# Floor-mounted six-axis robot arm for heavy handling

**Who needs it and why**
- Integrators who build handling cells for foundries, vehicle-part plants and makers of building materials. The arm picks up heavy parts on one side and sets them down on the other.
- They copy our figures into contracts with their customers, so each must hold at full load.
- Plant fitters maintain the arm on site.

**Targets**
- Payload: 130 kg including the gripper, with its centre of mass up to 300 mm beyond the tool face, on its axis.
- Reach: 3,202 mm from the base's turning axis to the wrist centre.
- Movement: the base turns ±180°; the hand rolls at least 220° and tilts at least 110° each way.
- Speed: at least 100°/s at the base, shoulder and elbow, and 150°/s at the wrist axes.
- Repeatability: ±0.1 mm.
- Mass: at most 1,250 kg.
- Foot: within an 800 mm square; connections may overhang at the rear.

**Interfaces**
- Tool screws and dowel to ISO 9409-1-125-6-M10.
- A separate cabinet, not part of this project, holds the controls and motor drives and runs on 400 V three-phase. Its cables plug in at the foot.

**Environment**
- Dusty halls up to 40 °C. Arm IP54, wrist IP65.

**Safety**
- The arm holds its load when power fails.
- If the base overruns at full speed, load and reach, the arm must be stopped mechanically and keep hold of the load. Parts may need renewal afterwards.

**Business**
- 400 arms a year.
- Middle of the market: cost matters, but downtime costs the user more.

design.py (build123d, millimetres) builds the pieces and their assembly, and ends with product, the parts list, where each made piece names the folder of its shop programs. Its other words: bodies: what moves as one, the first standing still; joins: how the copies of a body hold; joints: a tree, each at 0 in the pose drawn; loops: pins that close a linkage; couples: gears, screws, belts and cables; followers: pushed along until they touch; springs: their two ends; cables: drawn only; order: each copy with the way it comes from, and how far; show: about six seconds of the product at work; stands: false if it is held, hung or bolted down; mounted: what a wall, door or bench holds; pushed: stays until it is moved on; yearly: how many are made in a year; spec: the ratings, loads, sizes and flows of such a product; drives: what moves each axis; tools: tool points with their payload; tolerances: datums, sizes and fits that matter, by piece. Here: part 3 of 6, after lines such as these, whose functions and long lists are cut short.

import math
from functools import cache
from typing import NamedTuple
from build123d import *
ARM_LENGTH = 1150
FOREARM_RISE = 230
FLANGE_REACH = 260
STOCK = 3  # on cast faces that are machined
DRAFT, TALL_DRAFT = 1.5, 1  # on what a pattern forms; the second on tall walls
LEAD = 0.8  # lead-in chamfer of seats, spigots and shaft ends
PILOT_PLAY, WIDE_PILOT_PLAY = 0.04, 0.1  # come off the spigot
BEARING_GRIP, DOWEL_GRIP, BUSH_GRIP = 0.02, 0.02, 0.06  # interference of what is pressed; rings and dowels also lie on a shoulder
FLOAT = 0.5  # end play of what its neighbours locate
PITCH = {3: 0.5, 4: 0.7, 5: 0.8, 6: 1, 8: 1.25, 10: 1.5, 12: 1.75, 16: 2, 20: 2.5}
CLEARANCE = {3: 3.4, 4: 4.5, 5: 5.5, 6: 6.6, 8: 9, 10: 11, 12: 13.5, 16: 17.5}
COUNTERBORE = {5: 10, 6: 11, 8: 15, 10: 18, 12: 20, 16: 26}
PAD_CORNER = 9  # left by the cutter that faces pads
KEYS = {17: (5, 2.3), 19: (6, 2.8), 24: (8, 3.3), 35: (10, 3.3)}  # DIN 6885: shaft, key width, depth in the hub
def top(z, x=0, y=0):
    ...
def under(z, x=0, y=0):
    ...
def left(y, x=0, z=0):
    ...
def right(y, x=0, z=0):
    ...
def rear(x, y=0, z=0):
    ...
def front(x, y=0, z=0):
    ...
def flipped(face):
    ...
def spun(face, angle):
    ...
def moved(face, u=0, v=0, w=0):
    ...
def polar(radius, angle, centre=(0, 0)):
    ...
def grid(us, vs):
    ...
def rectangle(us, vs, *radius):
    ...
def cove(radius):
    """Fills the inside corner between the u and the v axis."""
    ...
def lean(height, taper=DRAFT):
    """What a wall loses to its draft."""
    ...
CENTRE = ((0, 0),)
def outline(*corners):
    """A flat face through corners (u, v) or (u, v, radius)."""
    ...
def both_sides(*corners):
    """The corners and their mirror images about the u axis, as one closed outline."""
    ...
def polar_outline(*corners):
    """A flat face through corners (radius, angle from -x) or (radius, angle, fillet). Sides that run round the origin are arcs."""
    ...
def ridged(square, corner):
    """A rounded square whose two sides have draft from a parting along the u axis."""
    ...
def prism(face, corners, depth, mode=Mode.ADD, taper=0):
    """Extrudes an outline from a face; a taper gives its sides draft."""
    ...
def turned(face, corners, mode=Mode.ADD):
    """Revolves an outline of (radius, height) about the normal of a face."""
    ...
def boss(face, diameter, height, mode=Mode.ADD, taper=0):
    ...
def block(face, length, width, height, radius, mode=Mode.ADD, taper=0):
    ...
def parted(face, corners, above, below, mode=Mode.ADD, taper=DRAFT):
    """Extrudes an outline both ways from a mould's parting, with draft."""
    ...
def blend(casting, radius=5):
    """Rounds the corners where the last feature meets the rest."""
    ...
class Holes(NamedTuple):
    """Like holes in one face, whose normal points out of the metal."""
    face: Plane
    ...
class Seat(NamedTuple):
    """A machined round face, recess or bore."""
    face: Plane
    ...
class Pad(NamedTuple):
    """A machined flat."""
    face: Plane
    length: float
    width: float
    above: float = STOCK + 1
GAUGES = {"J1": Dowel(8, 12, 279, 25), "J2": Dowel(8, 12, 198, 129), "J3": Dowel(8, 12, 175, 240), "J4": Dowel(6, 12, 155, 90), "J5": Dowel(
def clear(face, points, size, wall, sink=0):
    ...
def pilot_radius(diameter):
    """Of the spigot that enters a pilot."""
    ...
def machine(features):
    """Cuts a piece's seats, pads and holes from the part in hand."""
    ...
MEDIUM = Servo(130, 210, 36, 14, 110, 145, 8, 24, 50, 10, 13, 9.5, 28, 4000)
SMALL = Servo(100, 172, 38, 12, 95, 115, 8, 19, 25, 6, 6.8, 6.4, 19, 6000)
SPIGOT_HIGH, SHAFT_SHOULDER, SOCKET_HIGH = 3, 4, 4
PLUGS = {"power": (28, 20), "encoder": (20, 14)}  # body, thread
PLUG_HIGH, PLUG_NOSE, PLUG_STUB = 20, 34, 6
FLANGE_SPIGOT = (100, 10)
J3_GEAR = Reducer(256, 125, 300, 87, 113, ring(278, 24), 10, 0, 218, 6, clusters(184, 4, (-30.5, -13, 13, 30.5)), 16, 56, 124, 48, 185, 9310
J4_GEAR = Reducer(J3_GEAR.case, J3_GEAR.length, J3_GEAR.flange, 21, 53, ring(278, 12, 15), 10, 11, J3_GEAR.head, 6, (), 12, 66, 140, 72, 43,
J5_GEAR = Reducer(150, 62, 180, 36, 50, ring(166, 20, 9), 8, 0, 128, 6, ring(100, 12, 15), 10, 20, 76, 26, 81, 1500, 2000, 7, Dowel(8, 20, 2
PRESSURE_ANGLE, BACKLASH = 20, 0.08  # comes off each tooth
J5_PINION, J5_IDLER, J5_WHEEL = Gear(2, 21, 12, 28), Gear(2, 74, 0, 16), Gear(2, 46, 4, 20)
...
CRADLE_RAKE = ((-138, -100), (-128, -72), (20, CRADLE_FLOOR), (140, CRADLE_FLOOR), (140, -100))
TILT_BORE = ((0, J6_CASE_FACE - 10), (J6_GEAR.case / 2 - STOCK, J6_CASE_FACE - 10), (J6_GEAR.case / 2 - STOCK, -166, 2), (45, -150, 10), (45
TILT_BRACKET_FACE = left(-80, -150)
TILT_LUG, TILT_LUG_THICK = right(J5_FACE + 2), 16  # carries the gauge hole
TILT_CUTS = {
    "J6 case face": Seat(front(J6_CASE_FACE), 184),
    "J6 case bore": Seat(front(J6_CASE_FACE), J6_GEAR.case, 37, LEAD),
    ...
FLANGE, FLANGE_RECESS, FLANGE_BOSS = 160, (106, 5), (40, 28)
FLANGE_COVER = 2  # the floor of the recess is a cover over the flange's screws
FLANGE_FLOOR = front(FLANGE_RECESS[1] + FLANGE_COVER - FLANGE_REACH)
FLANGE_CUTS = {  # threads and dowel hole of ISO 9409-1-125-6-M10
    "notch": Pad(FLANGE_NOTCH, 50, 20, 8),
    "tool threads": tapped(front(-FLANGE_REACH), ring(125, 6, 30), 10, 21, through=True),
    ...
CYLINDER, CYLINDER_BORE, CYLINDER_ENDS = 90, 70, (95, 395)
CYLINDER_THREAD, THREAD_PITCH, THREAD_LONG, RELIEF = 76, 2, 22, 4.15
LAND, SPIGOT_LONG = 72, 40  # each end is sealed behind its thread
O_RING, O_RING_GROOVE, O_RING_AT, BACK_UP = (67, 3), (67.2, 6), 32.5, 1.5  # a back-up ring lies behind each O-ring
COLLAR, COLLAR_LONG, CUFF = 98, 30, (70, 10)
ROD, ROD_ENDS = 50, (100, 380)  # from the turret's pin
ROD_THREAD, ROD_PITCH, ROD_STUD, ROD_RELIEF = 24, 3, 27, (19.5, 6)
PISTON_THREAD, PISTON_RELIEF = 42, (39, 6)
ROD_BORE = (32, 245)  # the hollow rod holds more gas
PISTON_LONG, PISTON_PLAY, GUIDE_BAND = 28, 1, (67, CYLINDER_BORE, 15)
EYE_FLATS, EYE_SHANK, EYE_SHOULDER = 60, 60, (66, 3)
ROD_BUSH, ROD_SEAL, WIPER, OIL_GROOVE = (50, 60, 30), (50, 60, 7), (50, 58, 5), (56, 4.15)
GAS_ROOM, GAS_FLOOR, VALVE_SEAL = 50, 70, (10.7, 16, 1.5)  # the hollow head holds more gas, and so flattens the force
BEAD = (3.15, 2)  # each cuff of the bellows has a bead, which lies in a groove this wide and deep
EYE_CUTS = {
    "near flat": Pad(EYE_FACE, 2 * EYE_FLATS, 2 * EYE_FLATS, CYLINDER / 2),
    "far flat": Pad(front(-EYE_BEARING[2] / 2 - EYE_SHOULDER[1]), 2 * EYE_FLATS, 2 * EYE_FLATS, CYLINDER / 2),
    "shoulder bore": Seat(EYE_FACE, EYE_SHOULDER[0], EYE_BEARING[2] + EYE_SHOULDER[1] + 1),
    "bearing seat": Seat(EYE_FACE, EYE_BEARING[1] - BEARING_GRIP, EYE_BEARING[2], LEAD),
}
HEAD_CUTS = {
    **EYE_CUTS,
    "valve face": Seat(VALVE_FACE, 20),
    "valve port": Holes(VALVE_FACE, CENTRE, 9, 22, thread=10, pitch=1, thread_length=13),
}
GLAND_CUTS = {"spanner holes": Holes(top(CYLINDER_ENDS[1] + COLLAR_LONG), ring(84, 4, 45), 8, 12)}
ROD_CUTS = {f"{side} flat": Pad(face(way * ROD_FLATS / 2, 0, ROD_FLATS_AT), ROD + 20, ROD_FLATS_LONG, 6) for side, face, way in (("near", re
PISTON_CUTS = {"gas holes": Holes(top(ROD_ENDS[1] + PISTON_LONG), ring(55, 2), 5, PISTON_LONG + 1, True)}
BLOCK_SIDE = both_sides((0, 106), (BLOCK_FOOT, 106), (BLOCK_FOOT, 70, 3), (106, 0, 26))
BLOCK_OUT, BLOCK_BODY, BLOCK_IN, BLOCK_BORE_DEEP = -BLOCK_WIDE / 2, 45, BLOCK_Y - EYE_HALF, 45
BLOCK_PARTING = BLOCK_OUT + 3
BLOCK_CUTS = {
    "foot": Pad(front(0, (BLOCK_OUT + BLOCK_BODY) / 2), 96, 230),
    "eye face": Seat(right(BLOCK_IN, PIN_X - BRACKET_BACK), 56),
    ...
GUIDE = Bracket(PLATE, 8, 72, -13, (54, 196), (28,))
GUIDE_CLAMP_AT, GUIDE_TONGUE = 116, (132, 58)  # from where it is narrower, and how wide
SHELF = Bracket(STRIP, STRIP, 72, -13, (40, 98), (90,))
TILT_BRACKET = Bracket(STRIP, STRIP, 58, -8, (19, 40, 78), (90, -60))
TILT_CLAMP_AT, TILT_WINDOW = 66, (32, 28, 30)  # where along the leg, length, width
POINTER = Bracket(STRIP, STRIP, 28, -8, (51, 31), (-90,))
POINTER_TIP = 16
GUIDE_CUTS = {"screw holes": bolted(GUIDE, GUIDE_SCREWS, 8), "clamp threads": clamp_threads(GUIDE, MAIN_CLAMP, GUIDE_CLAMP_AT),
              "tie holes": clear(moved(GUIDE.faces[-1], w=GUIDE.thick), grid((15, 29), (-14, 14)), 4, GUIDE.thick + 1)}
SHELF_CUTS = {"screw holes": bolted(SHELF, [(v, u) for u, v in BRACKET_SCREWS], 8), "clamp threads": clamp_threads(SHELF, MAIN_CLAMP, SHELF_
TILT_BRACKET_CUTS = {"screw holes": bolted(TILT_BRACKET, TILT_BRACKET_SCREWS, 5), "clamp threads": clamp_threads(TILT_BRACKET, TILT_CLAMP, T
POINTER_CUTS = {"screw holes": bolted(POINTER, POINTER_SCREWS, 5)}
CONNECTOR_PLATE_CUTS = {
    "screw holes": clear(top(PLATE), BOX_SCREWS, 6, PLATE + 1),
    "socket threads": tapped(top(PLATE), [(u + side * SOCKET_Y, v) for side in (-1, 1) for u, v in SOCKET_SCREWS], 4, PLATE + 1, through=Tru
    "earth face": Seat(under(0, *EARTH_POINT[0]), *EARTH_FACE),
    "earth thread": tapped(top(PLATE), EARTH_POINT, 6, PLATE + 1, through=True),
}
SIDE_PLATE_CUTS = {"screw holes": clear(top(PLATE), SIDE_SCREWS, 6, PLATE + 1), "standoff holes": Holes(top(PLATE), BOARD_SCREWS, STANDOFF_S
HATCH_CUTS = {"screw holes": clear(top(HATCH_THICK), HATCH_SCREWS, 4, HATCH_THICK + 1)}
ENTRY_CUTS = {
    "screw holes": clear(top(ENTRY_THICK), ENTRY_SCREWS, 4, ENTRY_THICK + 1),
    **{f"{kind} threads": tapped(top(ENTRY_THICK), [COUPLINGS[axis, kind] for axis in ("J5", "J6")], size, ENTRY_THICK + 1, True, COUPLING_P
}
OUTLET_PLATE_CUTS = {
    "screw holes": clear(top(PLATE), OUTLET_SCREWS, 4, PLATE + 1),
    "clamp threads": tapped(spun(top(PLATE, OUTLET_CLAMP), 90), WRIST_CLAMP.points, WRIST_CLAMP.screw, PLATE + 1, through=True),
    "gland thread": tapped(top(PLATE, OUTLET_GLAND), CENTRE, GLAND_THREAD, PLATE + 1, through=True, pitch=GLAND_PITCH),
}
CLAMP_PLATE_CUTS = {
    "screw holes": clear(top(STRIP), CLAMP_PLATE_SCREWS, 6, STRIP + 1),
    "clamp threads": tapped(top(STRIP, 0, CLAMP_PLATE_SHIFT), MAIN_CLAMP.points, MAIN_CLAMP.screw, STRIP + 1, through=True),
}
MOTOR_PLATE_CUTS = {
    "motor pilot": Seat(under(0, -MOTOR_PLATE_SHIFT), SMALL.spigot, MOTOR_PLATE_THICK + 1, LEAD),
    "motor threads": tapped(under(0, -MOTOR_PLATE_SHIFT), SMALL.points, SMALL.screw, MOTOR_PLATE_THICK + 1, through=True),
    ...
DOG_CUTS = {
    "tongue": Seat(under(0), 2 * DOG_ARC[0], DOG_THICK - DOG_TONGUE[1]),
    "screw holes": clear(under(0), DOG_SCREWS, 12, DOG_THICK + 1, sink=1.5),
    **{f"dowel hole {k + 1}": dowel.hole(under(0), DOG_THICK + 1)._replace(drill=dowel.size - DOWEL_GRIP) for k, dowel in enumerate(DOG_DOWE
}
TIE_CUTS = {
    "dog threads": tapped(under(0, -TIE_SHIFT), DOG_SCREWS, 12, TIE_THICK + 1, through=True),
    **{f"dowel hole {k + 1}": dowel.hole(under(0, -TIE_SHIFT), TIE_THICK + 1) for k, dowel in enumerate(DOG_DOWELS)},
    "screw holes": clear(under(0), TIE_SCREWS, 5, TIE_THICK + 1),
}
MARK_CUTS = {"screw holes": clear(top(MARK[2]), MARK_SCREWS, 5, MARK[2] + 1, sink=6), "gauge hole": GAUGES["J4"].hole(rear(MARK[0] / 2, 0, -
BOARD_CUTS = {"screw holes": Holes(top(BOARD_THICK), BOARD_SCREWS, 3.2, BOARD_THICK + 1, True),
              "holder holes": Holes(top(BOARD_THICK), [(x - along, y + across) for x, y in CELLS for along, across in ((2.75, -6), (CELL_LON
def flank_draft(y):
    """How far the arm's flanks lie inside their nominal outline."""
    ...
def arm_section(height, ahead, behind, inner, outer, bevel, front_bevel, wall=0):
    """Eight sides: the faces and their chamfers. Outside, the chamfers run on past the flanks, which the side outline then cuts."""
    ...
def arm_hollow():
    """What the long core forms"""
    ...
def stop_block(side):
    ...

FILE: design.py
def arm_side(y):
    """The outline from the left. It is widest on the parting, and the flanks have draft from there."""
    head, ear, less = (0, ARM_LENGTH), (EAR_X, 0), flank_draft(y)
    head_radius, ear_radius, notch = ARM_HEAD / 2 - less, EAR / 2 - less, [(x - less, z + less) for x, z in NOTCH]
    with BuildSketch(left(y)) as side:
        with BuildLine():
            Spline(polar(ear_radius, 169, ear), *[(row[1] + less, row[0]) for row in ARM_ROWS[2:7]], polar(head_radius, 192, head), tangents=(polar(1, 79), polar(1, 102)))
            ThreePointArc(polar(head_radius, 192, head), polar(head_radius, 100, head), polar(head_radius, 22, head))
            Spline(polar(head_radius, 22, head), *[(row[2] - less, row[0]) for row in ARM_ROWS[6:2:-1]], notch[1], tangents=(polar(1, -68), polar(1, -78)))
            FilletPolyline(notch[1], notch[0], polar(ear_radius, 339, ear), radius=70 + less)
            ThreePointArc(polar(ear_radius, 339, ear), polar(ear_radius, 260, ear), polar(ear_radius, 169, ear))
        make_face()
    return side.sketch.face()


@cache
def arm_casting():
    head, ear = (0, ARM_LENGTH), (EAR_X, 0)
    with BuildPart() as fork:
        prism(left(HUB_OUT), FORK, HUB_OUT - FORK_OUT)
        fillet(fork.edges().group_by(Axis.Y)[-1].sort_by(Axis((0, 0, 0), (1, 0, 1)))[-1], FORK_ROOT)
        prism(EAR_WEB_END, cove(EAR_WEB_ROOT), -60, Mode.SUBTRACT)
    with BuildPart() as arm:
        loft([arm_section(*row).face() for row in ARM_ROWS])
        for face, side in STOP_BLOCKS:
            add(flipped(face).location * stop_block(side))
        loft([arm_side(y) for y in (ARM_INNER, ARM_PARTING, -440)], ruled=True, mode=Mode.INTERSECT)
        prism(right(HUB_OUT), ((-150, 0), (151, -60), (123, -150, 200), (105, -225), (-100, -225)), -74 - HUB_OUT, taper=TALL_DRAFT)
        add(fork.part, mode=Mode.SUBTRACT)
        add(arm_hollow(), mode=Mode.SUBTRACT)
        hub_wide = J2_CASE_FACE + STOCK - HUB_OUT
        turned(right(HUB_OUT), ((0, 0), (ARM_HUB / 2 + lean(hub_wide), 0, 4), (ARM_HUB / 2, hub_wide), (0, hub_wide)))
        boss(right(J3_CASE_FACE - 22, *head), ARM_HEAD - 2, 22 + STOCK, taper=DRAFT)
        boss_radius, boss_high = PIN_BOSS / 2, HUB_OUT - BALANCER_Y - FORK_HALF
        turned(left(HUB_OUT, *ear), ((0, -4), (boss_radius + 6, -4), (boss_radius + 6, 0), (boss_radius, 0, 5), (boss_radius, boss_high), (0, boss_high)))
        boss(left(BALANCER_Y + FORK_HALF + 1, *ear), PIN_SHOULDER, BALANCER_Y + FORK_HALF + 1 - RING_FACE + STOCK)
        blend(arm, 3)
        boss(right(FORK_OUT - 4, *ear), PIN_BOSS, BALANCER_Y - FORK_HALF - FORK_OUT + 4)
        blend(arm)
        cam = [polar(radius, -CAM_ANGLE - way * (CAM_HALF + 0.2)) for radius, way in ((CAM_RADII[0] + 9, 1), (CAM_RADII[1] + 1, 1), (CAM_RADII[1] + 1, -1), (CAM_RADII[0] + 9, -1))]
        prism(right(-84), cam, 70, taper=TALL_DRAFT)
        block(moved(ARM_PAD, w=-34), 47, 72, 34 + STOCK, 9, taper=DRAFT)
        blend(arm)
        parted(right(ARM_PARTING), rectangle((84, 102), (-503, -447), 4), 56, 3)
        for face, high in zip(CLAMP_BOSSES, (56, 28)):
            block(moved(face, w=-high), 114, 36, high + STOCK, 17, taper=DRAFT)
            blend(arm)
        turned(left(HEAD_FLOOR, *head), ((0, 0), (HEAD_RECESS / 2 - 9.2, 0), (HEAD_RECESS / 2 - 9, 6), (HEAD_RECESS / 2 - 1, 6, 3), (HEAD_RECESS / 2 + 1, 110), (0, 110)), Mode.SUBTRACT)
        boss(moved(SIGHT_HOLE, w=-24), 78, 50, Mode.SUBTRACT)
        blend(arm, 3)
        # rooms of the reducers
        turned(right(HUB_OUT + HUB_WALL), HUB_ROOM, Mode.SUBTRACT)
        turned(right(HEAD_FLOOR + 14, *head), ((0, 0), (120, 0, 12), (J3_GEAR.case / 2 - STOCK, 70), (0, 70)), Mode.SUBTRACT)
    return arm.part


def make_lower_arm():
    """It is longer than the milling machine's table, and is drawn aslant, as it lies there."""
    with BuildPart() as upright:
        add(arm_casting())
        machine(ARM_CUTS)
    with BuildPart() as arm:
        add(upright.part.rotate(Axis.Y, ARM_ASLANT))
    return arm.part


def elbow_side(y):
    """The outline from the left. Hood and chin have draft from the parting, which lies on the fourth axis."""
    nose, less = J4_CASE_FACE - STOCK - 10, lean(abs(y), TALL_DRAFT) - 1.5
    hood, chin = [(x - 0.8 * less, z - 0.8 * less) for x, z in HOOD_CURVE], [(x + 0.8 * less, z + 0.8 * less) for x, z in CHIN_CURVE]
    with BuildSketch(left(y)) as side:
        with BuildLine():
            Spline(*hood)
            Polyline(hood[-1], (0, 0), chin[0])
            Spline(*chin)
            Polyline(chin[-1], (nose, hood[0][1]), hood[0])
        make_face()
    return side.sketch.face()


@cache
def barrel_room():
    """What the core of the fourth reducer's room forms"""
    axis, nose, bore, (gallery, start, end) = (0, FOREARM_RISE), J4_CASE_FACE - STOCK, J4_GEAR.case / 2 - STOCK, J4_GALLERY
    with BuildPart() as room:
        turned(rear(0, *axis), ((0, nose - 1), (bore, nose - 1), (bore, start - 8), (gallery, start), (gallery, end), (bore - 3, J4_BEARING_X - 1, 8), (60, J4_BEARING_X - 1), (56, J4_BEARING_X - STOCK),
                                (33, J4_BEARING_X - STOCK), (33, BULKHEAD + 1), (24, BULKHEAD + 1), (24, BULKHEAD + 20), (0, BULKHEAD + 20)))
        boss(rear(BULKHEAD - 44, *J4_MOTOR_YZ), J4_MOTOR_HOLE, 80)
        for place in ACCESS_HOLES:  # no cutter reaches their mouths, so the lead-in is cast
            turned(front(BULKHEAD, *place), ((0, 0), (ACCESS_CAP / 2 + ACCESS_LEAD, 0), (ACCESS_CAP / 2 - STOCK, ACCESS_LEAD + STOCK), (ACCESS_CAP / 2 - STOCK, 20), (0, 20)))
    return room.part


@cache
def elbow_casting():
    axis, radius, nose = (0, FOREARM_RISE), BARREL / 2, J4_CASE_FACE - STOCK
    touch = polar(radius, CHIN_SLOPE - 90, axis)
    with BuildPart() as elbow:
        with BuildSketch(rear(nose)):
            with BuildLine():
                ThreePointArc((-radius, FOREARM_RISE), polar(radius, 60, axis), touch)
                Polyline(touch, polar(-230, CHIN_SLOPE, touch), (-95, -120), (-radius, -120), (-radius, FOREARM_RISE))
            make_face()
        extrude(amount=450)
        loft([elbow_side(y) for y in (-200, 0, 200)], ruled=True, mode=Mode.INTERSECT)
        blend(elbow, 3)
        inside = radius - HOOD_WALL
        prism(rear(BULKHEAD), ((-inside, 50), (-inside, FOREARM_RISE + inside, inside), (24, FOREARM_RISE + inside), (24, 420), (300, 420), (300, 50)), 400, Mode.SUBTRACT)
        prism(top(320), HOOD_LIP, 100, Mode.SUBTRACT)
        prism(left(200), CHIN_ROOM, 200 + inside, Mode.SUBTRACT)
        prism(right(-180), [(x, -z, *radius) for x, z, *radius in SCOOP], 80, Mode.SUBTRACT, DRAFT)
        boss(rear(nose, *axis), BARREL - 4, BULKHEAD - nose)
        hub_wide, hub = ELBOW_HUB_SIDES[1] - ELBOW_HUB_SIDES[0], ELBOW_HUB / 2
        turned(right(ELBOW_HUB_SIDES[0]), ((0, 0), (hub, 0, 3), (hub + lean(hub_wide), hub_wide, 10), (J3_BOSS / 2, hub_wide, 6),
                                           (J3_BOSS / 2 - 1, J3_MOTOR_FACE + STOCK - ELBOW_HUB_SIDES[0]), (0, J3_MOTOR_FACE + STOCK - ELBOW_HUB_SIDES[0])))
        for angle in LUG_ANGLES:  # hard stops of the elbow
            prism(spun(left(-inside - 2), angle), both_sides((160, 38), (231.5, 23, 4)), HOOD_WALL + 16, taper=TALL_DRAFT)
            prism(spun(left(-inside - 4), angle), LUG, -inside - 4 - LUG_FACE, taper=TALL_DRAFT)
            prism(spun(right(LUG_FACE), -angle), LUG_POCKET, LUG_POCKET_DEEP, Mode.SUBTRACT, 2 * DRAFT)
        for v in (-20, 20):
            block(moved(ELBOW_PADS, 0, v, -28), 63, 23, 28 + STOCK, 10, taper=DRAFT)
        block(moved(ELBOW_BRACKETS[0], w=-21), 63, 29, 21 + STOCK, 8, taper=DRAFT)
        blend(elbow, 3)
        block(moved(ELBOW_BRACKETS[1], w=-40), 64, 30, 40 + STOCK, 9, taper=DRAFT)
        blend(elbow)
        parted(left(0), rectangle((-275, -227), (360, 403), 4), 60, 60, taper=TALL_DRAFT)
        blend(elbow, 4)
        block(moved(CHIN_BLOCK, w=-28), 56, 16, 28, 4)
        blend(elbow, 2.5)
        block(moved(ELBOW_MARK, w=-ELBOW_MARK_SIZE[2]), *ELBOW_MARK_SIZE, 4, taper=TALL_DRAFT)  # zero mark of the elbow
        blend(elbow)
        block(rear(BULKHEAD - 10, *J4_MOTOR_YZ), MEDIUM.frame + 2, MEDIUM.frame + 2, J4_MOTOR_FACE + STOCK - BULKHEAD + 10, 10)
        boss(rear(BULKHEAD - 2, *axis), 96, 10)
        with BuildSketch(right(-166)):
            SlotArc(Edge.make_line(*[(x, -z, 0) for x, z in WINDOW_ENDS]), WINDOW_WIDE + 1)
        extrude(amount=66, taper=DRAFT, mode=Mode.SUBTRACT)
        prism(right(-166), [(x, -z, radius) for x, z, radius in GUSSET_WINDOW], HOOD_WALL + 12, Mode.SUBTRACT, DRAFT)
        boss(moved(CHIN_HOLE, w=-40), 56, 70, Mode.SUBTRACT)
        blend(elbow, 3)
        prism(left(ELBOW_HUB_SIDES[1] - 1), GUSSET, GUSSET_THICK)
        prism(right(J3_FACE), [(x, -z) for x, z in BUTTRESS], BUTTRESS_FACE - J3_FACE, taper=DRAFT)
        blend(elbow)
        prism(top(CHIN_ROOM[0][1], BULKHEAD, BUTTRESS_FACE), cove(BUTTRESS_ROOT), BUTTRESS[1][1] - 2 - CHIN_ROOM[0][1])
        turned(left(J3_FACE - 4), ((0, 85), (ELBOW_SKIRT / 2 + lean(85), 85), (ELBOW_SKIRT / 2, 0, 8), (52, 0), (49, -70), (0, -70)), Mode.SUBTRACT)
        add(barrel_room(), mode=Mode.SUBTRACT)
    return elbow.part


def make_elbow_housing():
    with BuildPart() as elbow:
        add(elbow_casting())
        machine(ELBOW_CUTS)
    return elbow.part


@cache
def forearm_rooms():
    """What the core forms"""
    with BuildPart() as rooms:
        turned(rear(0), ((0, TUBE_INSIDE[0][1]), *TUBE_INSIDE, (0, TUBE_INSIDE[-1][1])))
        for u, v in HATCH_SCREWS[-2:]:  # bosses behind the second hatch's end screws
            boss(moved(TIP_HATCH_FACE, u, v, -18), 18, 18, Mode.SUBTRACT)
        for face in (HATCH_FACE, TIP_HATCH_FACE):
            with BuildSketch(moved(face, w=STOCK)):
                SlotOverall(*HATCH_WINDOW)
            extrude(amount=-60)
    return rooms.part


def hatch_pad(face, deep, slope):
    with BuildSketch(moved(face, w=STOCK - deep)) as plan:
        SlotOverall(*(size + 2 + 2 * lean(deep, slope) for size in HATCH))
    extrude(plan.sketch, deep, taper=slope)


@cache
def forearm_casting():
    with BuildPart() as forearm:
        root, tip = TUBE_ROOT + STOCK + 0.2, TUBE_TIP - STOCK - 0.7
        turned(rear(0), ((0, root), (70, root), *TUBE_OUTSIDE, (70, tip), (0, tip)))  # the ends are coned, for draft
        hatch_pad(HATCH_FACE, 50, 14)
        blend(forearm, 20)
        hatch_pad(TIP_HATCH_FACE, 30, 6)
        for x in TOP_BOSSES:
            block(top(70, x), 23, 23, TOP_BOSS_Z - 70, 5, taper=DRAFT)
            blend(forearm)
        for side in (-1, 1):
            block(under(LOW_BOSS_Z + 44, LOW_BOSS_X, side * LOW_BOSS_Y), 32, 30, 44, 5, taper=DRAFT)
            blend(forearm)
        add(forearm_rooms(), mode=Mode.SUBTRACT)
    return forearm.part


FOREARM_ENDS = [(radius, end - side * back) for end, side, spigot in ((TUBE_ROOT, 1, pilot_radius(ROOT_PILOT)), (TUBE_TIP, -1, pilot_radius(TIP_PILOT)))
                for radius, back in ((70, 0), (spigot - LEAD, 0), (spigot, LEAD), (spigot, PILOT_DEEP + 0.5), (122, PILOT_DEEP + 0.5))[::side]]  # what the lathe leaves


def make_forearm():
    with BuildPart() as forearm:
        add(forearm_casting())
        turned(rear(0), FOREARM_ENDS, Mode.INTERSECT)
        machine(FOREARM_CUTS)
    return forearm.part


def wrist_shell(wall):
    """The body's square, whose corners swell into the neck's rounds. It has draft from the cheek."""
    half = WRIST_SQUARE / 2 - wall
    with BuildPart() as shell:
        for x, corner in WRIST_CORNERS:
            with BuildSketch(rear(x)):
                add(outline(*both_sides(*((side * half, half + side * lean(half, TALL_DRAFT), max(corner, 16) if wall else corner) for side in (-1, 1)))))
        loft(ruled=True)
        prism(left(120), [(x + wall * (x < 400), z - math.copysign(wall / 2, z) * (x < 150), *radius) for x, z, *radius in WRIST_NOSE], 240, Mode.INTERSECT, TALL_DRAFT)
        if not wall:
            fillet(shell.edges(Select.NEW).filter_by_position(Axis.X, WRIST_CORNERS[0][0], WRIST_CORNERS[1][0] - 20), 6)
    return shell.part


@cache
def wrist_rooms():
    """What the cores form"""
    with BuildPart() as rooms:
        add(wrist_shell(WRIST_WALL + 2))
        boss(rear(380), 150, 50)
        boss(right(80), J5_GEAR.case - 2 * STOCK, 70)
        boss(right(J5_CASE_FACE + STOCK), J5_GEAR.flange - 4, 40)
        block(right(50, J5_MOTOR_X + MOTOR_PLATE_SHIFT), 114, 106, 110, 8)
        block(left(-60, 297), 84, 86, 62, 31, taper=DRAFT)
    return rooms.part

@cache
def wrist_casting():
    with BuildPart() as cheek:
        prism(right(CHEEK_INNER), WRIST_CHEEK, COVER_FACE + STOCK - CHEEK_INNER, taper=TALL_DRAFT)
        chamfer(cheek.edges().group_by(Axis.Y)[0], 8)
    with BuildPart() as rib:
        half, toe = CHEEK_RIB_THICK / 2, CHEEK_RIB_THICK / 2 + CHEEK_RIB_ROOT + 2
        prism(rear(0, CHEEK_INNER, CHEEK_RIB_Z), both_sides((2, toe), (0, toe), (0, half, CHEEK_RIB_ROOT), (-70, half - lean(70))), 160)
        prism(top(0), CHEEK_RIB_SIDE, 100, Mode.INTERSECT)
        mirror(about=Plane.XY)
    with BuildPart() as wrist:
        add([wrist_shell(0), cheek.part])
        prism(right(60), both_sides((140, 54, 10), (170, 85, 10), (320, 85, 50)), CHEEK_INNER + 10 - 60)
        turned(right(CHEEK_BOSS_FACE), ((0, 0), (90, 0, 2), (93, 9), (0, 9)))
        blend(wrist)
        add(rib.part)
        flange_front = WRIST_FLANGE_FRONT - STOCK
        turned(rear(0), ((0, flange_front), (WRIST_SQUARE / 2 - 8, flange_front), (WRIST_FLANGE / 2, flange_front + 1.2, 3), (WRIST_FLANGE / 2, WRIST_SEAT + PILOT_DEEP + STOCK), (0, WRIST_SEAT + PILOT_DEEP + STOCK)))
        blend(wrist, 3)
        parted(left(0), rectangle((WRIST_MARK.origin.X - 11, WRIST_MARK.origin.X + 11), (WRIST_MARK.origin.Z, WRIST_MARK.origin.Z + 42), 3), 12, 12)  # zero mark
        blend(wrist, 3)
        prism(left(-76), OUTLET, -76 - OUTLET_FACE.origin.Y + STOCK, taper=TALL_DRAFT)
        blend(wrist, 2)
        for side in (-1, 1):
            prism(left(4), rectangle((309, 329), (side * 80, side * 93.5), 2), 38, taper=DRAFT)
            blend(wrist, 3)
            block(Plane((152, -5, side * 70), x_dir=(0, 1, 0), z_dir=(-55, 0, side * 52)).offset(-3), 40, 20, 5, 4, taper=10)  # the tilt housing lands here, past each end of its range
            blend(wrist, 2)
        add(wrist_rooms(), mode=Mode.SUBTRACT)
    return wrist.part


def make_wrist_body():
    with BuildPart() as wrist:
        add(wrist_casting())
        machine(WRIST_CUTS)
    return wrist.part


@cache
def cover_casting():
    with BuildPart() as cover:
        prism(right(COVER_FACE - STOCK), COVER_PLAN, COVER_OUTER - COVER_FACE + STOCK, taper=DRAFT)
        fillet(cover.edges().group_by(Axis.Y)[-1], 12)
        prism(right(COVER_FACE - STOCK), COVER_ROOM, COVER_INNER - COVER_FACE + STOCK, Mode.SUBTRACT, DRAFT)
        fillet(cover.edges(Select.LAST).group_by(Axis.Y)[-1], 3)
        turned(left(COVER_INNER + 1), ((0, 0), (24, 0), (23, INPUT_BEARING[2] + 1 + STOCK), (0, INPUT_BEARING[2] + 1 + STOCK)))
        blend(cover, 3)
        for face in WRIST_PORTS:
            turned(flipped(face), ((0, 3), (16.5, 3), (16, PORT_WALL), (0, PORT_WALL)))
            blend(cover, 2)
    return cover.part


def make_wrist_cover():
    with BuildPart() as cover:
        add(cover_casting())
        machine(COVER_CUTS)
    return cover.part


@cache
def tilt_rooms():
    """The cradle of the last motor with its window, which a core forms."""
    with BuildPart() as rooms:
        prism(left(CRADLE_FLOOR), CRADLE_ROOM, 170)
        prism(top(-100), CRADLE_RAKE, 200)
        for z, more in ((-56, 1), (-100, -1)):
            with BuildSketch(top(z, -84, 22)):
                Ellipse(30 + more, 16 + more, rotation=40)
        loft()
    return rooms.part


def tilt_disc():
    """What is bolted to the fifth carrier. Its outer face has draft from the parting."""
    ridge, half = J5_FACE + 4 + STOCK, TILT_DISC / 2 + 1
    with BuildPart() as disc:
        prism(rear(-half), both_sides((CRADLE_FLOOR, half), (ridge - lean(half, TALL_DRAFT), half), (ridge, 0)), 2 * half)
        turned(right(CRADLE_FLOOR), ((0, 0), (TILT_DISC / 2, 0, 4), (TILT_DISC / 2, 30), (0, 30)), Mode.INTERSECT)
    return disc.part


@cache
def tilt_casting():
    nose = J6_CASE_FACE - STOCK
    with BuildPart() as tilt:
        loft([(rear(x) * ridged(square, corner)).face() for x, square, corner in TILT_CORNERS], ruled=True)
        add(tilt_rooms(), mode=Mode.SUBTRACT)
        turned(rear(0), ((0, nose), (TILT_BARREL / 2, nose), (TILT_BARREL / 2, -168, 3), (70, -162), (0, -162)))
        add(tilt_disc())
        x, z = polar(GAUGES["J5"].radius, GAUGES["J5"].angle)
        prism(flipped(TILT_LUG), ((x - 16, z - 20), (x + 14, z - 50), (x + 11, z + 9, 9), (x - 11, z + 9, 9)), TILT_LUG_THICK)
        block(rear(-142), SMALL.frame + 2, SMALL.frame + 2, J6_MOTOR_FACE + STOCK + 142, 8)
        block(moved(TILT_BRACKET_FACE, w=-18), 20, 58, 18 + STOCK, 5)
        for face in (top, under):
            block(moved(face(0, -184), w=72), 23, 31, 12, 4, taper=DRAFT)
            blend(tilt, 3)
        turned(rear(0), TILT_BORE, Mode.SUBTRACT)
    return tilt.part


def make_tilt_housing():
    with BuildPart() as tilt:
        add(tilt_casting())
        machine(TILT_CUTS)
    return tilt.part


@cache
def block_casting():
    with BuildPart() as pillow:
        side = [(u or -STOCK, *rest) for u, *rest in BLOCK_SIDE]
        prism(right(BLOCK_PARTING), side, BLOCK_BODY - BLOCK_PARTING, taper=DRAFT)
        prism(left(BLOCK_PARTING), side, BLOCK_PARTING - BLOCK_OUT, taper=15)
        turned(right(BLOCK_BODY - 1, PIN_X - BRACKET_BACK), ((0, 0), (PIN_SHOULDER / 2 + 5, 0), (PIN_SHOULDER / 2, BLOCK_IN + STOCK - BLOCK_BODY + 1), (0, BLOCK_IN + STOCK - BLOCK_BODY + 1)))
        blend(pillow, 3)
    return pillow.part


def make_balancer_block():
    with BuildPart() as pillow:
        add(block_casting())
        machine(BLOCK_CUTS)
    return pillow.part


STOP_CUTS = {
    "underside": Pad(under(0, -STOP_ARM / 2), STOP_ARM + STOP_EYE + 16, STOP_EYE + 16),
    "pivot face": Seat(top(STOP_THICK), STOP_EYE + 10),
    "bush seat": Seat(top(STOP_THICK), STOP_BUSH[1], STOP_THICK + 1, 0.5),
}


@cache
def stop_casting():
    with BuildPart() as stop:
        with BuildSketch(top(-STOCK, -STOP_ARM / 2)):
            SlotCenterToCenter(STOP_ARM, STOP_LINK + 1)
        extrude(amount=STOP_THICK + STOCK - 1, taper=DRAFT)
        boss(top(-STOCK), STOP_EYE, STOP_THICK + 2 * STOCK, taper=DRAFT)
        turned(top(0, -STOP_ARM), ((0, 0), (STOP_POST / 2 + 0.5, 0), (STOP_POST / 2 - 1.2, STOP_HIGH, 3), (0, STOP_HIGH)))
        blend(stop, 2)
    return stop.part


def make_swing_stop():
    """The turret's dog pushes it aside as far as a padded lug, so that the first axis has its full turn."""
    with BuildPart() as stop:
        add(stop_casting())
        machine(STOP_CUTS)
    return stop.part


# ================================================================ gears
def cut_teeth(gear):
    """Hobs involute teeth; the middle of one lies on +x."""
    pressure = math.radians(PRESSURE_ANGLE)
    base, root, beyond = gear.radius * math.cos(pressure), gear.radius - 1.25 * gear.module, gear.radius + 1.1 * gear.module
    half_tooth = (math.pi * gear.module / 2 - BACKLASH) / (2 * gear.radius) + math.tan(pressure) - pressure

    def flank(radius):
        roll = math.acos(min(base / radius, 1))
        return polar(radius, math.degrees(math.pi / gear.teeth - half_tooth + math.tan(roll) - roll))

    start = max(base, root)
    side = [flank(start + (beyond - start) * (k / 6) ** 1.5) for k in range(7)]
    with BuildSketch() as gap:
        with BuildLine():
            Spline(*side)
            if root < start:
                Line(flank(root), side[0])
            mirror(about=Plane.XZ)
            ThreePointArc(flank(root), (root, 0), (flank(root)[0], -flank(root)[1]))
            Line(side[-1], (side[-1][0], -side[-1][1]))
        make_face()
    with BuildSketch(top(gear.start)) as gaps:
        with PolarLocations(0, gear.teeth, 180 / gear.teeth):
            add(gap.sketch)
    extrude(gaps.sketch, gear.end - gear.start, mode=Mode.SUBTRACT)


def cut_keyway(shaft, start, end):
    wide, deep = KEYS[shaft]
    prism(top(start), grid((0,), (wide / 2, -wide / 2)) + grid((shaft / 2 + deep,), (-wide / 2, wide / 2)), end - start, Mode.SUBTRACT)


def rim(gear):
    tip = gear.radius + gear.module
    return (tip - 0.5, gear.start), (tip, gear.start + 0.5), (tip, gear.end - 0.5), (tip - 0.5, gear.end)


def pinion_section(pinion):
    gear, bore, hub, room = pinion.gear, pinion.servo.shaft / 2, pinion.hub / 2, pinion.cap[0] / 2 + 0.2
    shaft_end = pinion.servo.shaft_length + 3
    relief = [(bore + 0.5, pinion.cap_seat), (bore + 0.5, shaft_end), (bore, shaft_end)] if shaft_end < pinion.cap_seat else [(bore, pinion.cap_seat)]
    return ((bore + 0.5, SHAFT_SHOULDER), (hub - 1, SHAFT_SHOULDER), (hub, SHAFT_SHOULDER + 1), (hub, gear.start), *rim(gear),
            (room, gear.end), (room, pinion.cap_seat), *relief, (bore, SHAFT_SHOULDER + 0.5))


def motor_pinion(pinion):
    with BuildPart() as part:
        turned(Plane.XY, pinion_section(pinion))
        cut_keyway(pinion.servo.shaft, SHAFT_SHOULDER, pinion.cap_seat)
        cut_teeth(pinion.gear)
    return part.part


def make_j1_pinion():
    return motor_pinion(PINIONS["J1"])


def make_j4_pinion():
    return motor_pinion(PINIONS["J4"])


def make_j5_pinion():
    return motor_pinion(PINIONS["J5"])


def centre_gear_section(centre):
    gear, bore, pilot, journal, end = centre.gear, centre.bore / 2, centre.pilot / 2, (centre.bearing[0] + BEARING_GRIP) / 2, centre.bearing_at + centre.bearing[2]
    return ((pilot + 0.5, 0), *rim(gear), (journal + 2.5, gear.end), (journal + 2.5, centre.bearing_at), (journal, centre.bearing_at), (journal, end - LEAD), (journal - LEAD, end),
            (bore, end), (bore, SLEEVE_SPIGOT + 0.5), (pilot, SLEEVE_SPIGOT + 0.5), (pilot, 0.5))


def centre_gear(centre):
    with BuildPart() as part:
        turned(Plane.XY, centre_gear_section(centre))
        machine(centre.cuts)
        cut_teeth(centre.gear)
    return part.part


def make_j1_centre_gear():
    return centre_gear(J1_CENTRE)


def make_j4_centre_gear():
    return centre_gear(J4_CENTRE)


IDLER_BORE, IDLER_SEAT = IDLER_BEARING[1] - BEARING_GRIP, IDLER_BEARING[2] + 1
IDLER_SECTION = ((IDLER_BORE / 2 + 0.5, 0), *rim(J5_IDLER), (17, J5_IDLER.end), (17, IDLER_SEAT), (IDLER_BORE / 2, IDLER_SEAT), (IDLER_BORE / 2, 0.5))
J5_SHAFT, J5_WHEEL_END = INPUT_BEARING[0], COVER_INNER - INPUT_BEARING[2] - COVER_FACE - FLOAT
J5_WHEEL_SECTION = ((J5_SHAFT / 2 + 0.5, 0), (14, 0), (14, J5_WHEEL.start), *rim(J5_WHEEL), (10.5, J5_WHEEL.end), (10.5, J5_WHEEL_END), (J5_SHAFT / 2, J5_WHEEL_END), (J5_SHAFT / 2, 0.5))


def make_j5_idler():
    with BuildPart() as idler:
        turned(Plane.XY, IDLER_SECTION)
        cut_teeth(J5_IDLER)
    return idler.part


def make_j5_wheel():
    with BuildPart() as wheel:
        turned(Plane.XY, J5_WHEEL_SECTION)
        cut_keyway(J5_SHAFT, 0, J5_WHEEL_END)
        cut_teeth(J5_WHEEL)
    return wheel.part


# ================================================================ turned pieces
def revolved(face, section, cuts=None):
    with BuildPart() as part:
        turned(face, section)
        if cuts:
            machine(cuts)
    return part.part


AXLE_RADIUS, AXLE_END = IDLER_BEARING[0] / 2, IDLER_COLLAR + IDLER_BEARING[2] - 0.2
AXLE_SECTION = ((4.5, -6.5), (AXLE_RADIUS - 0.5, -6.5), (AXLE_RADIUS - PILOT_PLAY / 2, -6), (AXLE_RADIUS - PILOT_PLAY / 2, 0), (11.5, 0), (11.5, IDLER_COLLAR),
                (AXLE_RADIUS, IDLER_COLLAR), (AXLE_RADIUS, AXLE_END - 0.5), (AXLE_RADIUS - 0.5, AXLE_END), (4.5, AXLE_END))


def make_idler_axle():
    return revolved(Plane.XY, AXLE_SECTION)


def cap_section(pinion):
    (wide, high, floor), size = pinion.cap, pinion.servo.shaft_screw
    hole, sink, outside = CLEARANCE[size] / 2, COUNTERBORE[size] / 2, wide / 2
    return ((hole, 0), (outside - 0.5, 0), (outside, 0.5), (outside, high - 0.5), (outside - 0.5, high), (sink, high), (sink, floor), (hole, floor))


def make_j1_shaft_cap():
    return revolved(Plane.XY, cap_section(PINIONS["J1"]))


def make_j4_shaft_cap():
    return revolved(Plane.XY, cap_section(PINIONS["J4"]))


def make_j5_shaft_cap():
    return revolved(Plane.XY, cap_section(PINIONS["J5"]))


def tube_section(tube):
    """Its mouths are flared for the cables, and its end is tapered to enter the seal"""
    bore, outside, flange = tube.centre.tube_bore / 2, pilot_radius(tube.centre.tube), tube.flange / 2
    groove, start, end = tube.groove
    return ((bore + 2, 0), (flange - 1, 0), (flange, 1), (flange, tube.thick), (outside, tube.thick), (outside, start), (groove / 2, start), (groove / 2, end), (outside, end),
            (outside, tube.length - 5), (outside - 1.8, tube.length), (bore + 1.5, tube.length), (bore, tube.length - 1.5), (bore, 2))


def make_j1_cable_tube():
    return revolved(Plane.XY, tube_section(J1_TUBE), J1_TUBE.cuts)


def make_j4_cable_tube():
    return revolved(Plane.XY, tube_section(J4_TUBE), J4_TUBE.cuts)


ADAPTER_SECTION = ((J4_CENTRE.tube / 2, J4_FACE - ADAPTER_WELL[1]), (ADAPTER_WELL[0] / 2, J4_FACE - ADAPTER_WELL[1]), (ADAPTER_WELL[0] / 2, J4_FACE),
                   (J4_GEAR.head / 2, J4_FACE), (J4_GEAR.head / 2, J4_FACE + PILOT_DEEP - LEAD), (J4_GEAR.head / 2 + LEAD, J4_FACE + PILOT_DEEP), *ADAPTER_RIM,
                   (ROOT_PILOT / 2 + LEAD, TUBE_ROOT - PILOT_DEEP), (ROOT_PILOT / 2, TUBE_ROOT - PILOT_DEEP + LEAD), (ROOT_PILOT / 2, TUBE_ROOT),
                   (J4_CENTRE.tube / 2 + LEAD, TUBE_ROOT), (J4_CENTRE.tube / 2, TUBE_ROOT + LEAD))


def make_forearm_adapter():
    return revolved(rear(0), ADAPTER_SECTION, ADAPTER_CUTS)


FLANGE_PILOT, FLANGE_BACK = pilot_radius(FLANGE_SPIGOT[0]), J6_FACE + FLANGE_SPIGOT[1]
FLANGE_SECTION = ((0, FLANGE_FLOOR.origin.X), (FLANGE_RECESS[0] / 2, FLANGE_FLOOR.origin.X), (FLANGE_RECESS[0] / 2, -FLANGE_REACH), (FLANGE / 2 - 1.5, -FLANGE_REACH),
                  (FLANGE / 2, -FLANGE_REACH + 1.5), (FLANGE / 2, J6_FACE - 1.5), (FLANGE / 2 - 1.5, J6_FACE - 0.5), (FLANGE_PILOT, J6_FACE - 0.5), (FLANGE_PILOT, FLANGE_BACK - LEAD),
                  (FLANGE_PILOT - LEAD, FLANGE_BACK), (0, FLANGE_BACK))
FLANGE_COVER_RADIUS, FLANGE_COVER_HIGH = FLANGE_RECESS[0] / 2 - 0.1, FLANGE_COVER + FLANGE_RECESS[1]
FLANGE_COVER_SECTION = ((CLEARANCE[6] / 2, 0), (FLANGE_COVER_RADIUS, 0), (FLANGE_COVER_RADIUS, FLANGE_COVER), (FLANGE_BOSS[0] / 2, FLANGE_COVER), (FLANGE_BOSS[0] / 2, FLANGE_COVER_HIGH),
                        (FLANGE_BOSS[1] / 2, FLANGE_COVER_HIGH), (FLANGE_BOSS[1] / 2, FLANGE_COVER), (CLEARANCE[6] / 2, FLANGE_COVER))


def make_tool_flange():
    return revolved(rear(0), FLANGE_SECTION, FLANGE_CUTS)


def make_flange_cover():
    return revolved(Plane.XY, FLANGE_COVER_SECTION)


PIN_RADIUS, PIN_SEAT_RADIUS, PIN_HEAD_RADIUS = pilot_radius(PIN), (PIN + BEARING_GRIP) / 2, pilot_radius(PIN_HEAD)
ARM_PIN_LONG, PIN_SEAT_END = ARM_PIN_END - CAP_FACE, RING_FACE - CAP_FACE - 1
PIN_SHOULDER_AT = RING_FACE - EYE_BEARING[2] - CAP_FACE
ARM_PIN_SECTION = ((CLEARANCE[12] / 2, CAP_THICK), (PIN_HEAD_RADIUS - 1, CAP_THICK), (PIN_HEAD_RADIUS, CAP_THICK + 1), (PIN_HEAD_RADIUS, PIN_SHOULDER_AT - 6), (PIN_SHOULDER / 2, PIN_SHOULDER_AT),
                   (PIN_SEAT_RADIUS, PIN_SHOULDER_AT), (PIN_SEAT_RADIUS, PIN_SEAT_END - 1), (PIN_RADIUS, PIN_SEAT_END),
                   (PIN_RADIUS, ARM_PIN_LONG - 1), (PIN_RADIUS - 1, ARM_PIN_LONG), (CLEARANCE[12] / 2, ARM_PIN_LONG))
PULLER_THREAD = Holes(under(CAP_THICK), CENTRE, 21, 48, thread=24, pitch=3, thread_length=24)
PIN_SCREW_ROOM = Holes(under(CAP_THICK), CENTRE, PULLER_THREAD.drill, PULLER_THREAD.depth, True)  # the screw's head bears on its floor
TURRET_PIN_END = EYE_HALF + BLOCK_BORE_DEEP - FLOAT
TURRET_PIN_SECTION = both_sides((0, TURRET_PIN_END), (PIN_RADIUS - 1, TURRET_PIN_END), (PIN_RADIUS, TURRET_PIN_END - 1))


def make_arm_pin():
    return revolved(Plane.XY, ARM_PIN_SECTION, {"screw's room": PIN_SCREW_ROOM, "puller thread": PULLER_THREAD._replace(depth=PULLER_THREAD.thread_length, through=True)})


def make_turret_pin():
    return revolved(Plane.XY, TURRET_PIN_SECTION)


# ================================================================ balancer
def plug_end(shoulder, way):
    """The spigot that closes an end of the cylinder: relief, thread and O-ring land."""
    thread, land, groove = CYLINDER_THREAD / 2, (LAND - 0.06) / 2, O_RING_GROOVE[0] / 2
    steps = ((thread - 1.5, 0), (thread - 1.5, RELIEF), (thread, RELIEF), (thread, THREAD_LONG - 2), (thread - 1.5, THREAD_LONG - 0.5), (land, THREAD_LONG - 0.5),
             (land, O_RING_AT - O_RING_GROOVE[1] / 2), (groove, O_RING_AT - O_RING_GROOVE[1] / 2), (groove, O_RING_AT + O_RING_GROOVE[1] / 2), (land, O_RING_AT + O_RING_GROOVE[1] / 2),
             (land, SPIGOT_LONG - LEAD), (land - LEAD, SPIGOT_LONG))
    return [(radius, shoulder + way * along) for radius, along in steps]


def socket_end(mouth, way):
    steps = ((CYLINDER / 2, 0), (CYLINDER_THREAD / 2, 0), (CYLINDER_THREAD / 2, THREAD_LONG), (CYLINDER_THREAD / 2 + 0.25, THREAD_LONG), (CYLINDER_THREAD / 2 + 0.25, THREAD_LONG + RELIEF),
             ((CYLINDER_THREAD - THREAD_PITCH) / 2, THREAD_LONG + RELIEF), (LAND / 2, THREAD_LONG + RELIEF + 2.5), (LAND / 2, SPIGOT_LONG + 1), (CYLINDER_BORE / 2, SPIGOT_LONG + 2))
    return [(radius, mouth + way * along) for radius, along in steps]


def stud_end(shoulder, way, size, relief):
    steps = ((ROD_RADIUS, -4), (ROD / 2 - 1.5, 0), (relief[0] / 2, 0), (relief[0] / 2, relief[1]), (size / 2, relief[1]), (size / 2, ROD_STUD - 2), (size / 2 - 2, ROD_STUD))
    return [(radius, shoulder + way * along) for radius, along in steps]


def groove_steps(radius, diameter, start, end):
    return (radius, start), (diameter / 2, start), (diameter / 2, end), (radius, end)


def bead_groove(radius, start):
    return groove_steps(radius, 2 * (radius - BEAD[1]), start, start + BEAD[0])


EYE_TIP = ((0, -CYLINDER / 2), (CYLINDER / 2, -CYLINDER / 2, CYLINDER / 2 - 6))
HEAD_SECTION = (*EYE_TIP, (CYLINDER / 2, CYLINDER_ENDS[0]), *plug_end(CYLINDER_ENDS[0], 1),
                (GAS_ROOM / 2, CYLINDER_ENDS[0] + SPIGOT_LONG), (GAS_ROOM / 2, GAS_FLOOR), (0, GAS_FLOOR))
CYLINDER_SECTION = (*socket_end(CYLINDER_ENDS[0], 1), *reversed(socket_end(CYLINDER_ENDS[1], -1)))
COLLAR_END = CYLINDER_ENDS[1] + COLLAR_LONG
GLAND_END, GLAND_BORE = COLLAR_END + CUFF[1], ROD / 2 + 0.2
GLAND_START = CYLINDER_ENDS[1] - SPIGOT_LONG
SEAL_HEEL = GLAND_START + ROD_BUSH[2] + ROD_SEAL[2] + 1
GLAND_GROOVES = {"outer seal's groove": (ROD_SEAL[1], SEAL_HEEL + 15 + ROD_SEAL[2], SEAL_HEEL + 14), "oil groove": (OIL_GROOVE[0], SEAL_HEEL + 5 + OIL_GROOVE[1], SEAL_HEEL + 5)}
SEAL_HEELS = (SEAL_HEEL, GLAND_GROOVES["outer seal's groove"][1])
GLAND_SECTION = (*reversed(plug_end(CYLINDER_ENDS[1], -1)), (COLLAR / 2 - 1, CYLINDER_ENDS[1]), (COLLAR / 2, CYLINDER_ENDS[1] + 1), (COLLAR / 2, COLLAR_END - 1), (COLLAR / 2 - 1, COLLAR_END),
                 *bead_groove(CUFF[0] / 2, COLLAR_END)[1:], (CUFF[0] / 2, GLAND_END - LEAD), (CUFF[0] / 2 - LEAD, GLAND_END), (WIPER[1] / 2 + 0.5, GLAND_END), (WIPER[1] / 2, GLAND_END - 0.5),
                 (WIPER[1] / 2, GLAND_END - WIPER[2]), (GLAND_BORE, GLAND_END - WIPER[2]), *(corner for groove in GLAND_GROOVES.values() for corner in groove_steps(GLAND_BORE, *groove)),
                 (GLAND_BORE, SEAL_HEEL), (ROD_SEAL[1] / 2, SEAL_HEEL), (ROD_SEAL[1] / 2, GLAND_START + 2), (ROD_SEAL[1] / 2 + LEAD, GLAND_START))
ROD_RADIUS = pilot_radius(ROD)
ROD_SECTION = ((0, ROD_ENDS[0] - ROD_STUD), *reversed(stud_end(ROD_ENDS[0], -1, ROD_THREAD, ROD_RELIEF)), *stud_end(ROD_ENDS[1], 1, PISTON_THREAD, PISTON_RELIEF), (0, ROD_ENDS[1] + ROD_STUD))
ROD_HOLLOW = Holes(top(ROD_ENDS[1] + ROD_STUD), CENTRE, *ROD_BORE, through=True)
PISTON_RADIUS, PISTON_END = (CYLINDER_BORE - PISTON_PLAY) / 2, ROD_ENDS[1] + PISTON_LONG
BAND_GROOVE = (GUIDE_BAND[0], *(ROD_ENDS[1] + (PISTON_LONG + side * (GUIDE_BAND[2] + 0.2)) / 2 for side in (-1, 1)))
PISTON_SECTION = ((PISTON_THREAD / 2, ROD_ENDS[1]), (PISTON_RADIUS - 1, ROD_ENDS[1]), (PISTON_RADIUS, ROD_ENDS[1] + 1), *groove_steps(PISTON_RADIUS, *BAND_GROOVE),
                  (PISTON_RADIUS, PISTON_END - 1), (PISTON_RADIUS - 1, PISTON_END), (PISTON_THREAD / 2, PISTON_END))
ROD_EYE_SECTION = (*EYE_TIP, (CYLINDER / 2, 14), (EYE_SHANK / 2, 56), *bead_groove(EYE_SHANK / 2, ROD_ENDS[0] - CUFF[1]), (EYE_SHANK / 2, ROD_ENDS[0] - LEAD), (EYE_SHANK / 2 - LEAD, ROD_ENDS[0]), (0, ROD_ENDS[0]))
ROD_SOCKET = Holes(top(ROD_ENDS[0]), CENTRE, ROD_THREAD - ROD_PITCH, 42, thread=ROD_THREAD, pitch=ROD_PITCH, thread_length=33)


def make_balancer_head():
    return revolved(Plane.XY, HEAD_SECTION, HEAD_CUTS)

def make_rod_eye():
    return revolved(Plane.XY, ROD_EYE_SECTION, {**EYE_CUTS, "rod thread": ROD_SOCKET})


def make_balancer_cylinder():
    return revolved(Plane.XY, CYLINDER_SECTION)


def make_balancer_gland():
    return revolved(Plane.XY, GLAND_SECTION, GLAND_CUTS)


def make_balancer_rod():
    return revolved(Plane.XY, ROD_SECTION, {"hollow": ROD_HOLLOW, **ROD_CUTS})


def make_balancer_piston():
    return revolved(Plane.XY, PISTON_SECTION, PISTON_CUTS)


# ================================================================ plates and brackets
def plate(plan, thick, cuts):
    with BuildPart() as part:
        extrude(plan, thick)
        machine(cuts)
    return part.part


def rounded_plan(length, width, radius, centre=(0, 0)):
    with BuildSketch() as plan:
        with Locations(centre):
            RectangleRounded(length, width, radius)
    return plan.sketch


def make_connector_plate():
    with BuildSketch() as plan:
        RectangleRounded(*BOX_PLATE, 8)
        with Locations((-SOCKET_Y, 0), (SOCKET_Y, 0)):
            RectangleRounded(*SOCKET_WINDOW, 3, mode=Mode.SUBTRACT)
    return plate(plan.sketch, PLATE, CONNECTOR_PLATE_CUTS)


def make_side_plate():
    return plate(rounded_plan(*SIDE_PLATE, 8), PLATE, SIDE_PLATE_CUTS)


def make_forearm_hatch():
    with BuildSketch() as plan:
        SlotOverall(*HATCH)
    return plate(plan.sketch, HATCH_THICK, HATCH_CUTS)


def make_outlet_plate():
    return plate(outline(*OUTLET), PLATE, OUTLET_PLATE_CUTS)


def make_clamp_plate():
    return plate(rounded_plan(*CLAMP_PLATE, 4, (0, CLAMP_PLATE_SHIFT)), STRIP, CLAMP_PLATE_CUTS)


def make_entry_plate():
    with BuildSketch() as plan:
        Circle(ENTRY_PLATE / 2)
    return plate(plan.sketch, ENTRY_THICK, ENTRY_CUTS)


def make_motor_plate():
    return plate(rounded_plan(*MOTOR_PLATE, PAD_CORNER), MOTOR_PLATE_THICK, MOTOR_PLATE_CUTS)


def dog_plan():
    _, outer, half = DOG_ARC
    with BuildSketch() as plan:
        Circle(outer)
        with Locations((-DOG_TAB[0] + 50, 0)):
            RectangleRounded(100, DOG_TAB[1], 3)
        Circle(DOG_TONGUE[0], mode=Mode.SUBTRACT)
        Polygon((0, 0), polar(500, 180 - half), polar(500, 180 + half), align=None, mode=Mode.INTERSECT)
        fillet(plan.vertices().filter_by(lambda corner: abs(corner.Y) > DOG_TAB[1] / 2 - 1 and corner.X > -outer), 8)
    return plan.sketch


def make_stop_dog():
    return plate(dog_plan(), DOG_THICK, DOG_CUTS)


def make_stop_tie():
    """A shoe that carries the dog, and two strands that reach round the drum, each to a head"""
    return plate(polar_outline(*TIE_PLAN), TIE_THICK, TIE_CUTS)


def make_zero_mark():
    return plate(rounded_plan(*MARK[:2], MARK_CORNER), MARK[2], MARK_CUTS)


def make_battery_board():
    return plate(rounded_plan(*BOARD, 3), BOARD_THICK, BOARD_CUTS)


def bent_strip(bracket):
    """Adds a bracket's legs and bends to the part in hand."""
    for face, leg, angle in zip(bracket.faces, bracket.legs, (*bracket.bends, 0)):
        prism(face, both_sides((0, bracket.wide / 2), (leg, bracket.wide / 2)), bracket.thick)
        if angle:
            edge = Plane(face.from_local_coords((leg, 0, 0)), x_dir=face.z_dir, z_dir=face.x_dir) * outline(*both_sides((0, bracket.wide / 2), (bracket.thick, bracket.wide / 2)))
            revolve(edge, Axis(face.from_local_coords((leg, 0, bracket.pivot(angle))), (0, -math.copysign(1, angle), 0)), abs(angle))


GUIDE_NOTCHES = [[(u, side * v) for u, v in ((GUIDE_TONGUE[0], GUIDE.wide), (GUIDE_TONGUE[0], GUIDE_TONGUE[1] / 2), (GUIDE.legs[-1] + 1, GUIDE_TONGUE[1] / 2), (GUIDE.legs[-1] + 1, GUIDE.wide))] for side in (-1, 1)]
POINTER_NOTCHES = [[(u, side * v) for u, v in ((POINTER.legs[-1] - POINTER_TIP, POINTER.wide / 2), (POINTER.legs[-1], 2), (POINTER.legs[-1], POINTER.wide / 2))] for side in (-1, 1)]
TILT_NOTCHES = [both_sides((TILT_WINDOW[0] - TILT_WINDOW[1] / 2, TILT_WINDOW[2] / 2, 4), (TILT_WINDOW[0] + TILT_WINDOW[1] / 2, TILT_WINDOW[2] / 2, 4))]


def bracket_part(bracket, cuts, notches=()):
    with BuildPart() as part:
        bent_strip(bracket)
        for notch in notches:
            extrude(bracket.faces[-1] * outline(*notch), bracket.thick, both=True, mode=Mode.SUBTRACT)
        machine(cuts)
    return part.part


def make_conduit_guide():
    return bracket_part(GUIDE, GUIDE_CUTS, GUIDE_NOTCHES)


def make_elbow_shelf():
    return bracket_part(SHELF, SHELF_CUTS)


def make_tilt_bracket():
    return bracket_part(TILT_BRACKET, TILT_BRACKET_CUTS, TILT_NOTCHES)


def make_zero_pointer():
    return bracket_part(POINTER, POINTER_CUTS, POINTER_NOTCHES)


# ================================================================ bought units
def tube_ring(bore, outside, start, end):
    return revolved(Plane.XY, ((bore / 2, start), (outside / 2, start), (outside / 2, end), (bore / 2, end)))


def sealed_bearing(bore, outside, start, end):
    """Both rings and the shields between them, as one piece"""
    inner, outer = (0.72 * bore + 0.28 * outside) / 2, (0.28 * bore + 0.72 * outside) / 2
    return revolved(Plane.XY, ((bore / 2, start), (inner, start), (inner, start + 1), (outer, start + 1), (outer, start), (outside / 2, start),
                               (outside / 2, end), (outer, end), (outer, end - 1), (inner, end - 1), (inner, end), (bore / 2, end)))


LIP_GRIP, RIM_GRIP = 1.2, 0.3


def lip_seal(shaft, outside, start, wide):
    """The open side faces +z. It is drawn free: its lip is smaller than the shaft, and its rim larger than the seat."""
    inner, room = (shaft - LIP_GRIP) / 2, (outside + RIM_GRIP - shaft + LIP_GRIP) / 2
    section = ((0.25, 0), (0.93, 0), (1, 0.1), (1, 0.9), (0.93, 1), (0.74, 1), (0.72, 0.28), (0.34, 0.28), (0.38, 0.85), (0.2, 0.95), (0, 0.72), (0.2, 0.3))
    return revolved(Plane.XY, [(inner + u * room, start + v * wide) for u, v in section])


def hexagon_socket(face, across, depth):
    with BuildSketch(face) as socket:
        RegularPolygon(across / 2, 6, major_radius=False)
    extrude(socket.sketch, -depth, mode=Mode.SUBTRACT)


def add_key(shaft, start, end):
    wide, deep = KEYS[shaft]
    with BuildSketch(Plane((shaft / 2 - 3, 0, (start + end) / 2), x_dir=(0, 0, 1), z_dir=(1, 0, 0))) as key:
        SlotOverall(end - start, wide - 0.02)
    extrude(key.sketch, 3 + deep - 0.3)


def shaft_thread(size, end, length):
    return Holes(top(end), CENTRE, size, length + 4, thread=size, pitch=PITCH[size], thread_length=length + 2)


# ---------------------------------------------------------------- servo motor: the flange lies on z = 0, the shaft points to +z
def servo_levels(servo):
    """Where the stator starts and ends, and the wall that carries the rear bearing"""
    return -servo.flange - 16, -0.68 * servo.body, -0.74 * servo.body, -0.74 * servo.body - 14


def servo_socket(face, kind, high):
    boss(moved(face, w=-high), PLUGS[kind][0], high)
    boss(moved(face, w=-PLUG_STUB - 1), PLUGS[kind][1], PLUG_STUB + 1, Mode.SUBTRACT)


@cache
def servo_housing(servo):
    corner, groove = servo.circle / 2 * math.sqrt(0.5), COUNTERBORE[servo.screw] / 2 + 1
    _, _, wall, brake_room = servo_levels(servo)
    with BuildPart() as housing:
        with BuildSketch(top(-servo.body)):
            Rectangle(servo.frame, servo.frame)
            with Locations(*grid(*[(-corner + groove - servo.frame / 2, corner - groove + servo.frame / 2)] * 2)):
                RectangleRounded(servo.frame, servo.frame, groove, mode=Mode.SUBTRACT)
        extrude(amount=servo.body - servo.flange)
        with BuildSketch(top(-servo.body)):  # the ribs along the corners end at the brake
            Rectangle(servo.frame, servo.frame)
            land = 2 * (corner - groove - 0.06 * servo.frame)
            for size in ((land, servo.frame), (servo.frame, land), (0.9 * servo.frame, 0.9 * servo.frame)):
                Rectangle(*size, mode=Mode.SUBTRACT)
        extrude(amount=0.2 * servo.body, mode=Mode.SUBTRACT)
        block(top(-servo.flange), servo.frame, servo.frame, servo.flange, groove)
        turned(Plane.XY, ((0, 0), (pilot_radius(servo.spigot), 0), (pilot_radius(servo.spigot), SPIGOT_HIGH - 0.5), (servo.spigot / 2 - 0.5, SPIGOT_HIGH), (0, SPIGOT_HIGH)))
        room, seat = 0.42 * servo.frame, servo.shaft
        turned(Plane.XY, ((0, 5), (servo.shaft / 2 + 3, 5), (servo.shaft / 2 + 3, -2), (seat, -2), (seat, -servo.flange - 2), (room, -servo.flange - 2), (room, wall), (seat, wall), (seat, brake_room),
                          (room, brake_room), (room, 4 - servo.body), (servo.shaft / 2, 4 - servo.body), (servo.shaft / 2, -servo.body), (0, -servo.body)), Mode.SUBTRACT)
        servo_socket(servo.sockets["power"], "power", SOCKET_HIGH + 1)
        machine({"screw holes": clear(top(0), servo.points, servo.screw, servo.flange + 1)})
    return housing.part


@cache
def servo_cap(servo):
    with BuildPart() as cap:
        block(under(-servo.body), 0.6 * servo.frame, 0.6 * servo.frame, servo.cap, 0.2 * servo.frame)
        chamfer(cap.edges().group_by(Axis.Z)[0], 4)
        servo_socket(servo.sockets["encoder"], "encoder", SOCKET_HIGH + 0.22 * servo.frame)
        boss(under(-servo.body), 0.5 * servo.frame, servo.cap - 4, Mode.SUBTRACT)
    return cap.part


@cache
def servo_stator(servo):
    start, end, _, _ = servo_levels(servo)
    bore, outside = 0.25 * servo.frame + 0.6, 0.42 * servo.frame
    return revolved(Plane.XY, ((bore, start), (bore + 3, start), (bore + 3, start + 10, 3), (outside - 4, start + 10, 3), (outside - 4, start), (outside, start),
                               (outside, end), (outside - 4, end), (outside - 4, end - 8, 3), (bore + 3, end - 8, 3), (bore + 3, end), (bore, end)))
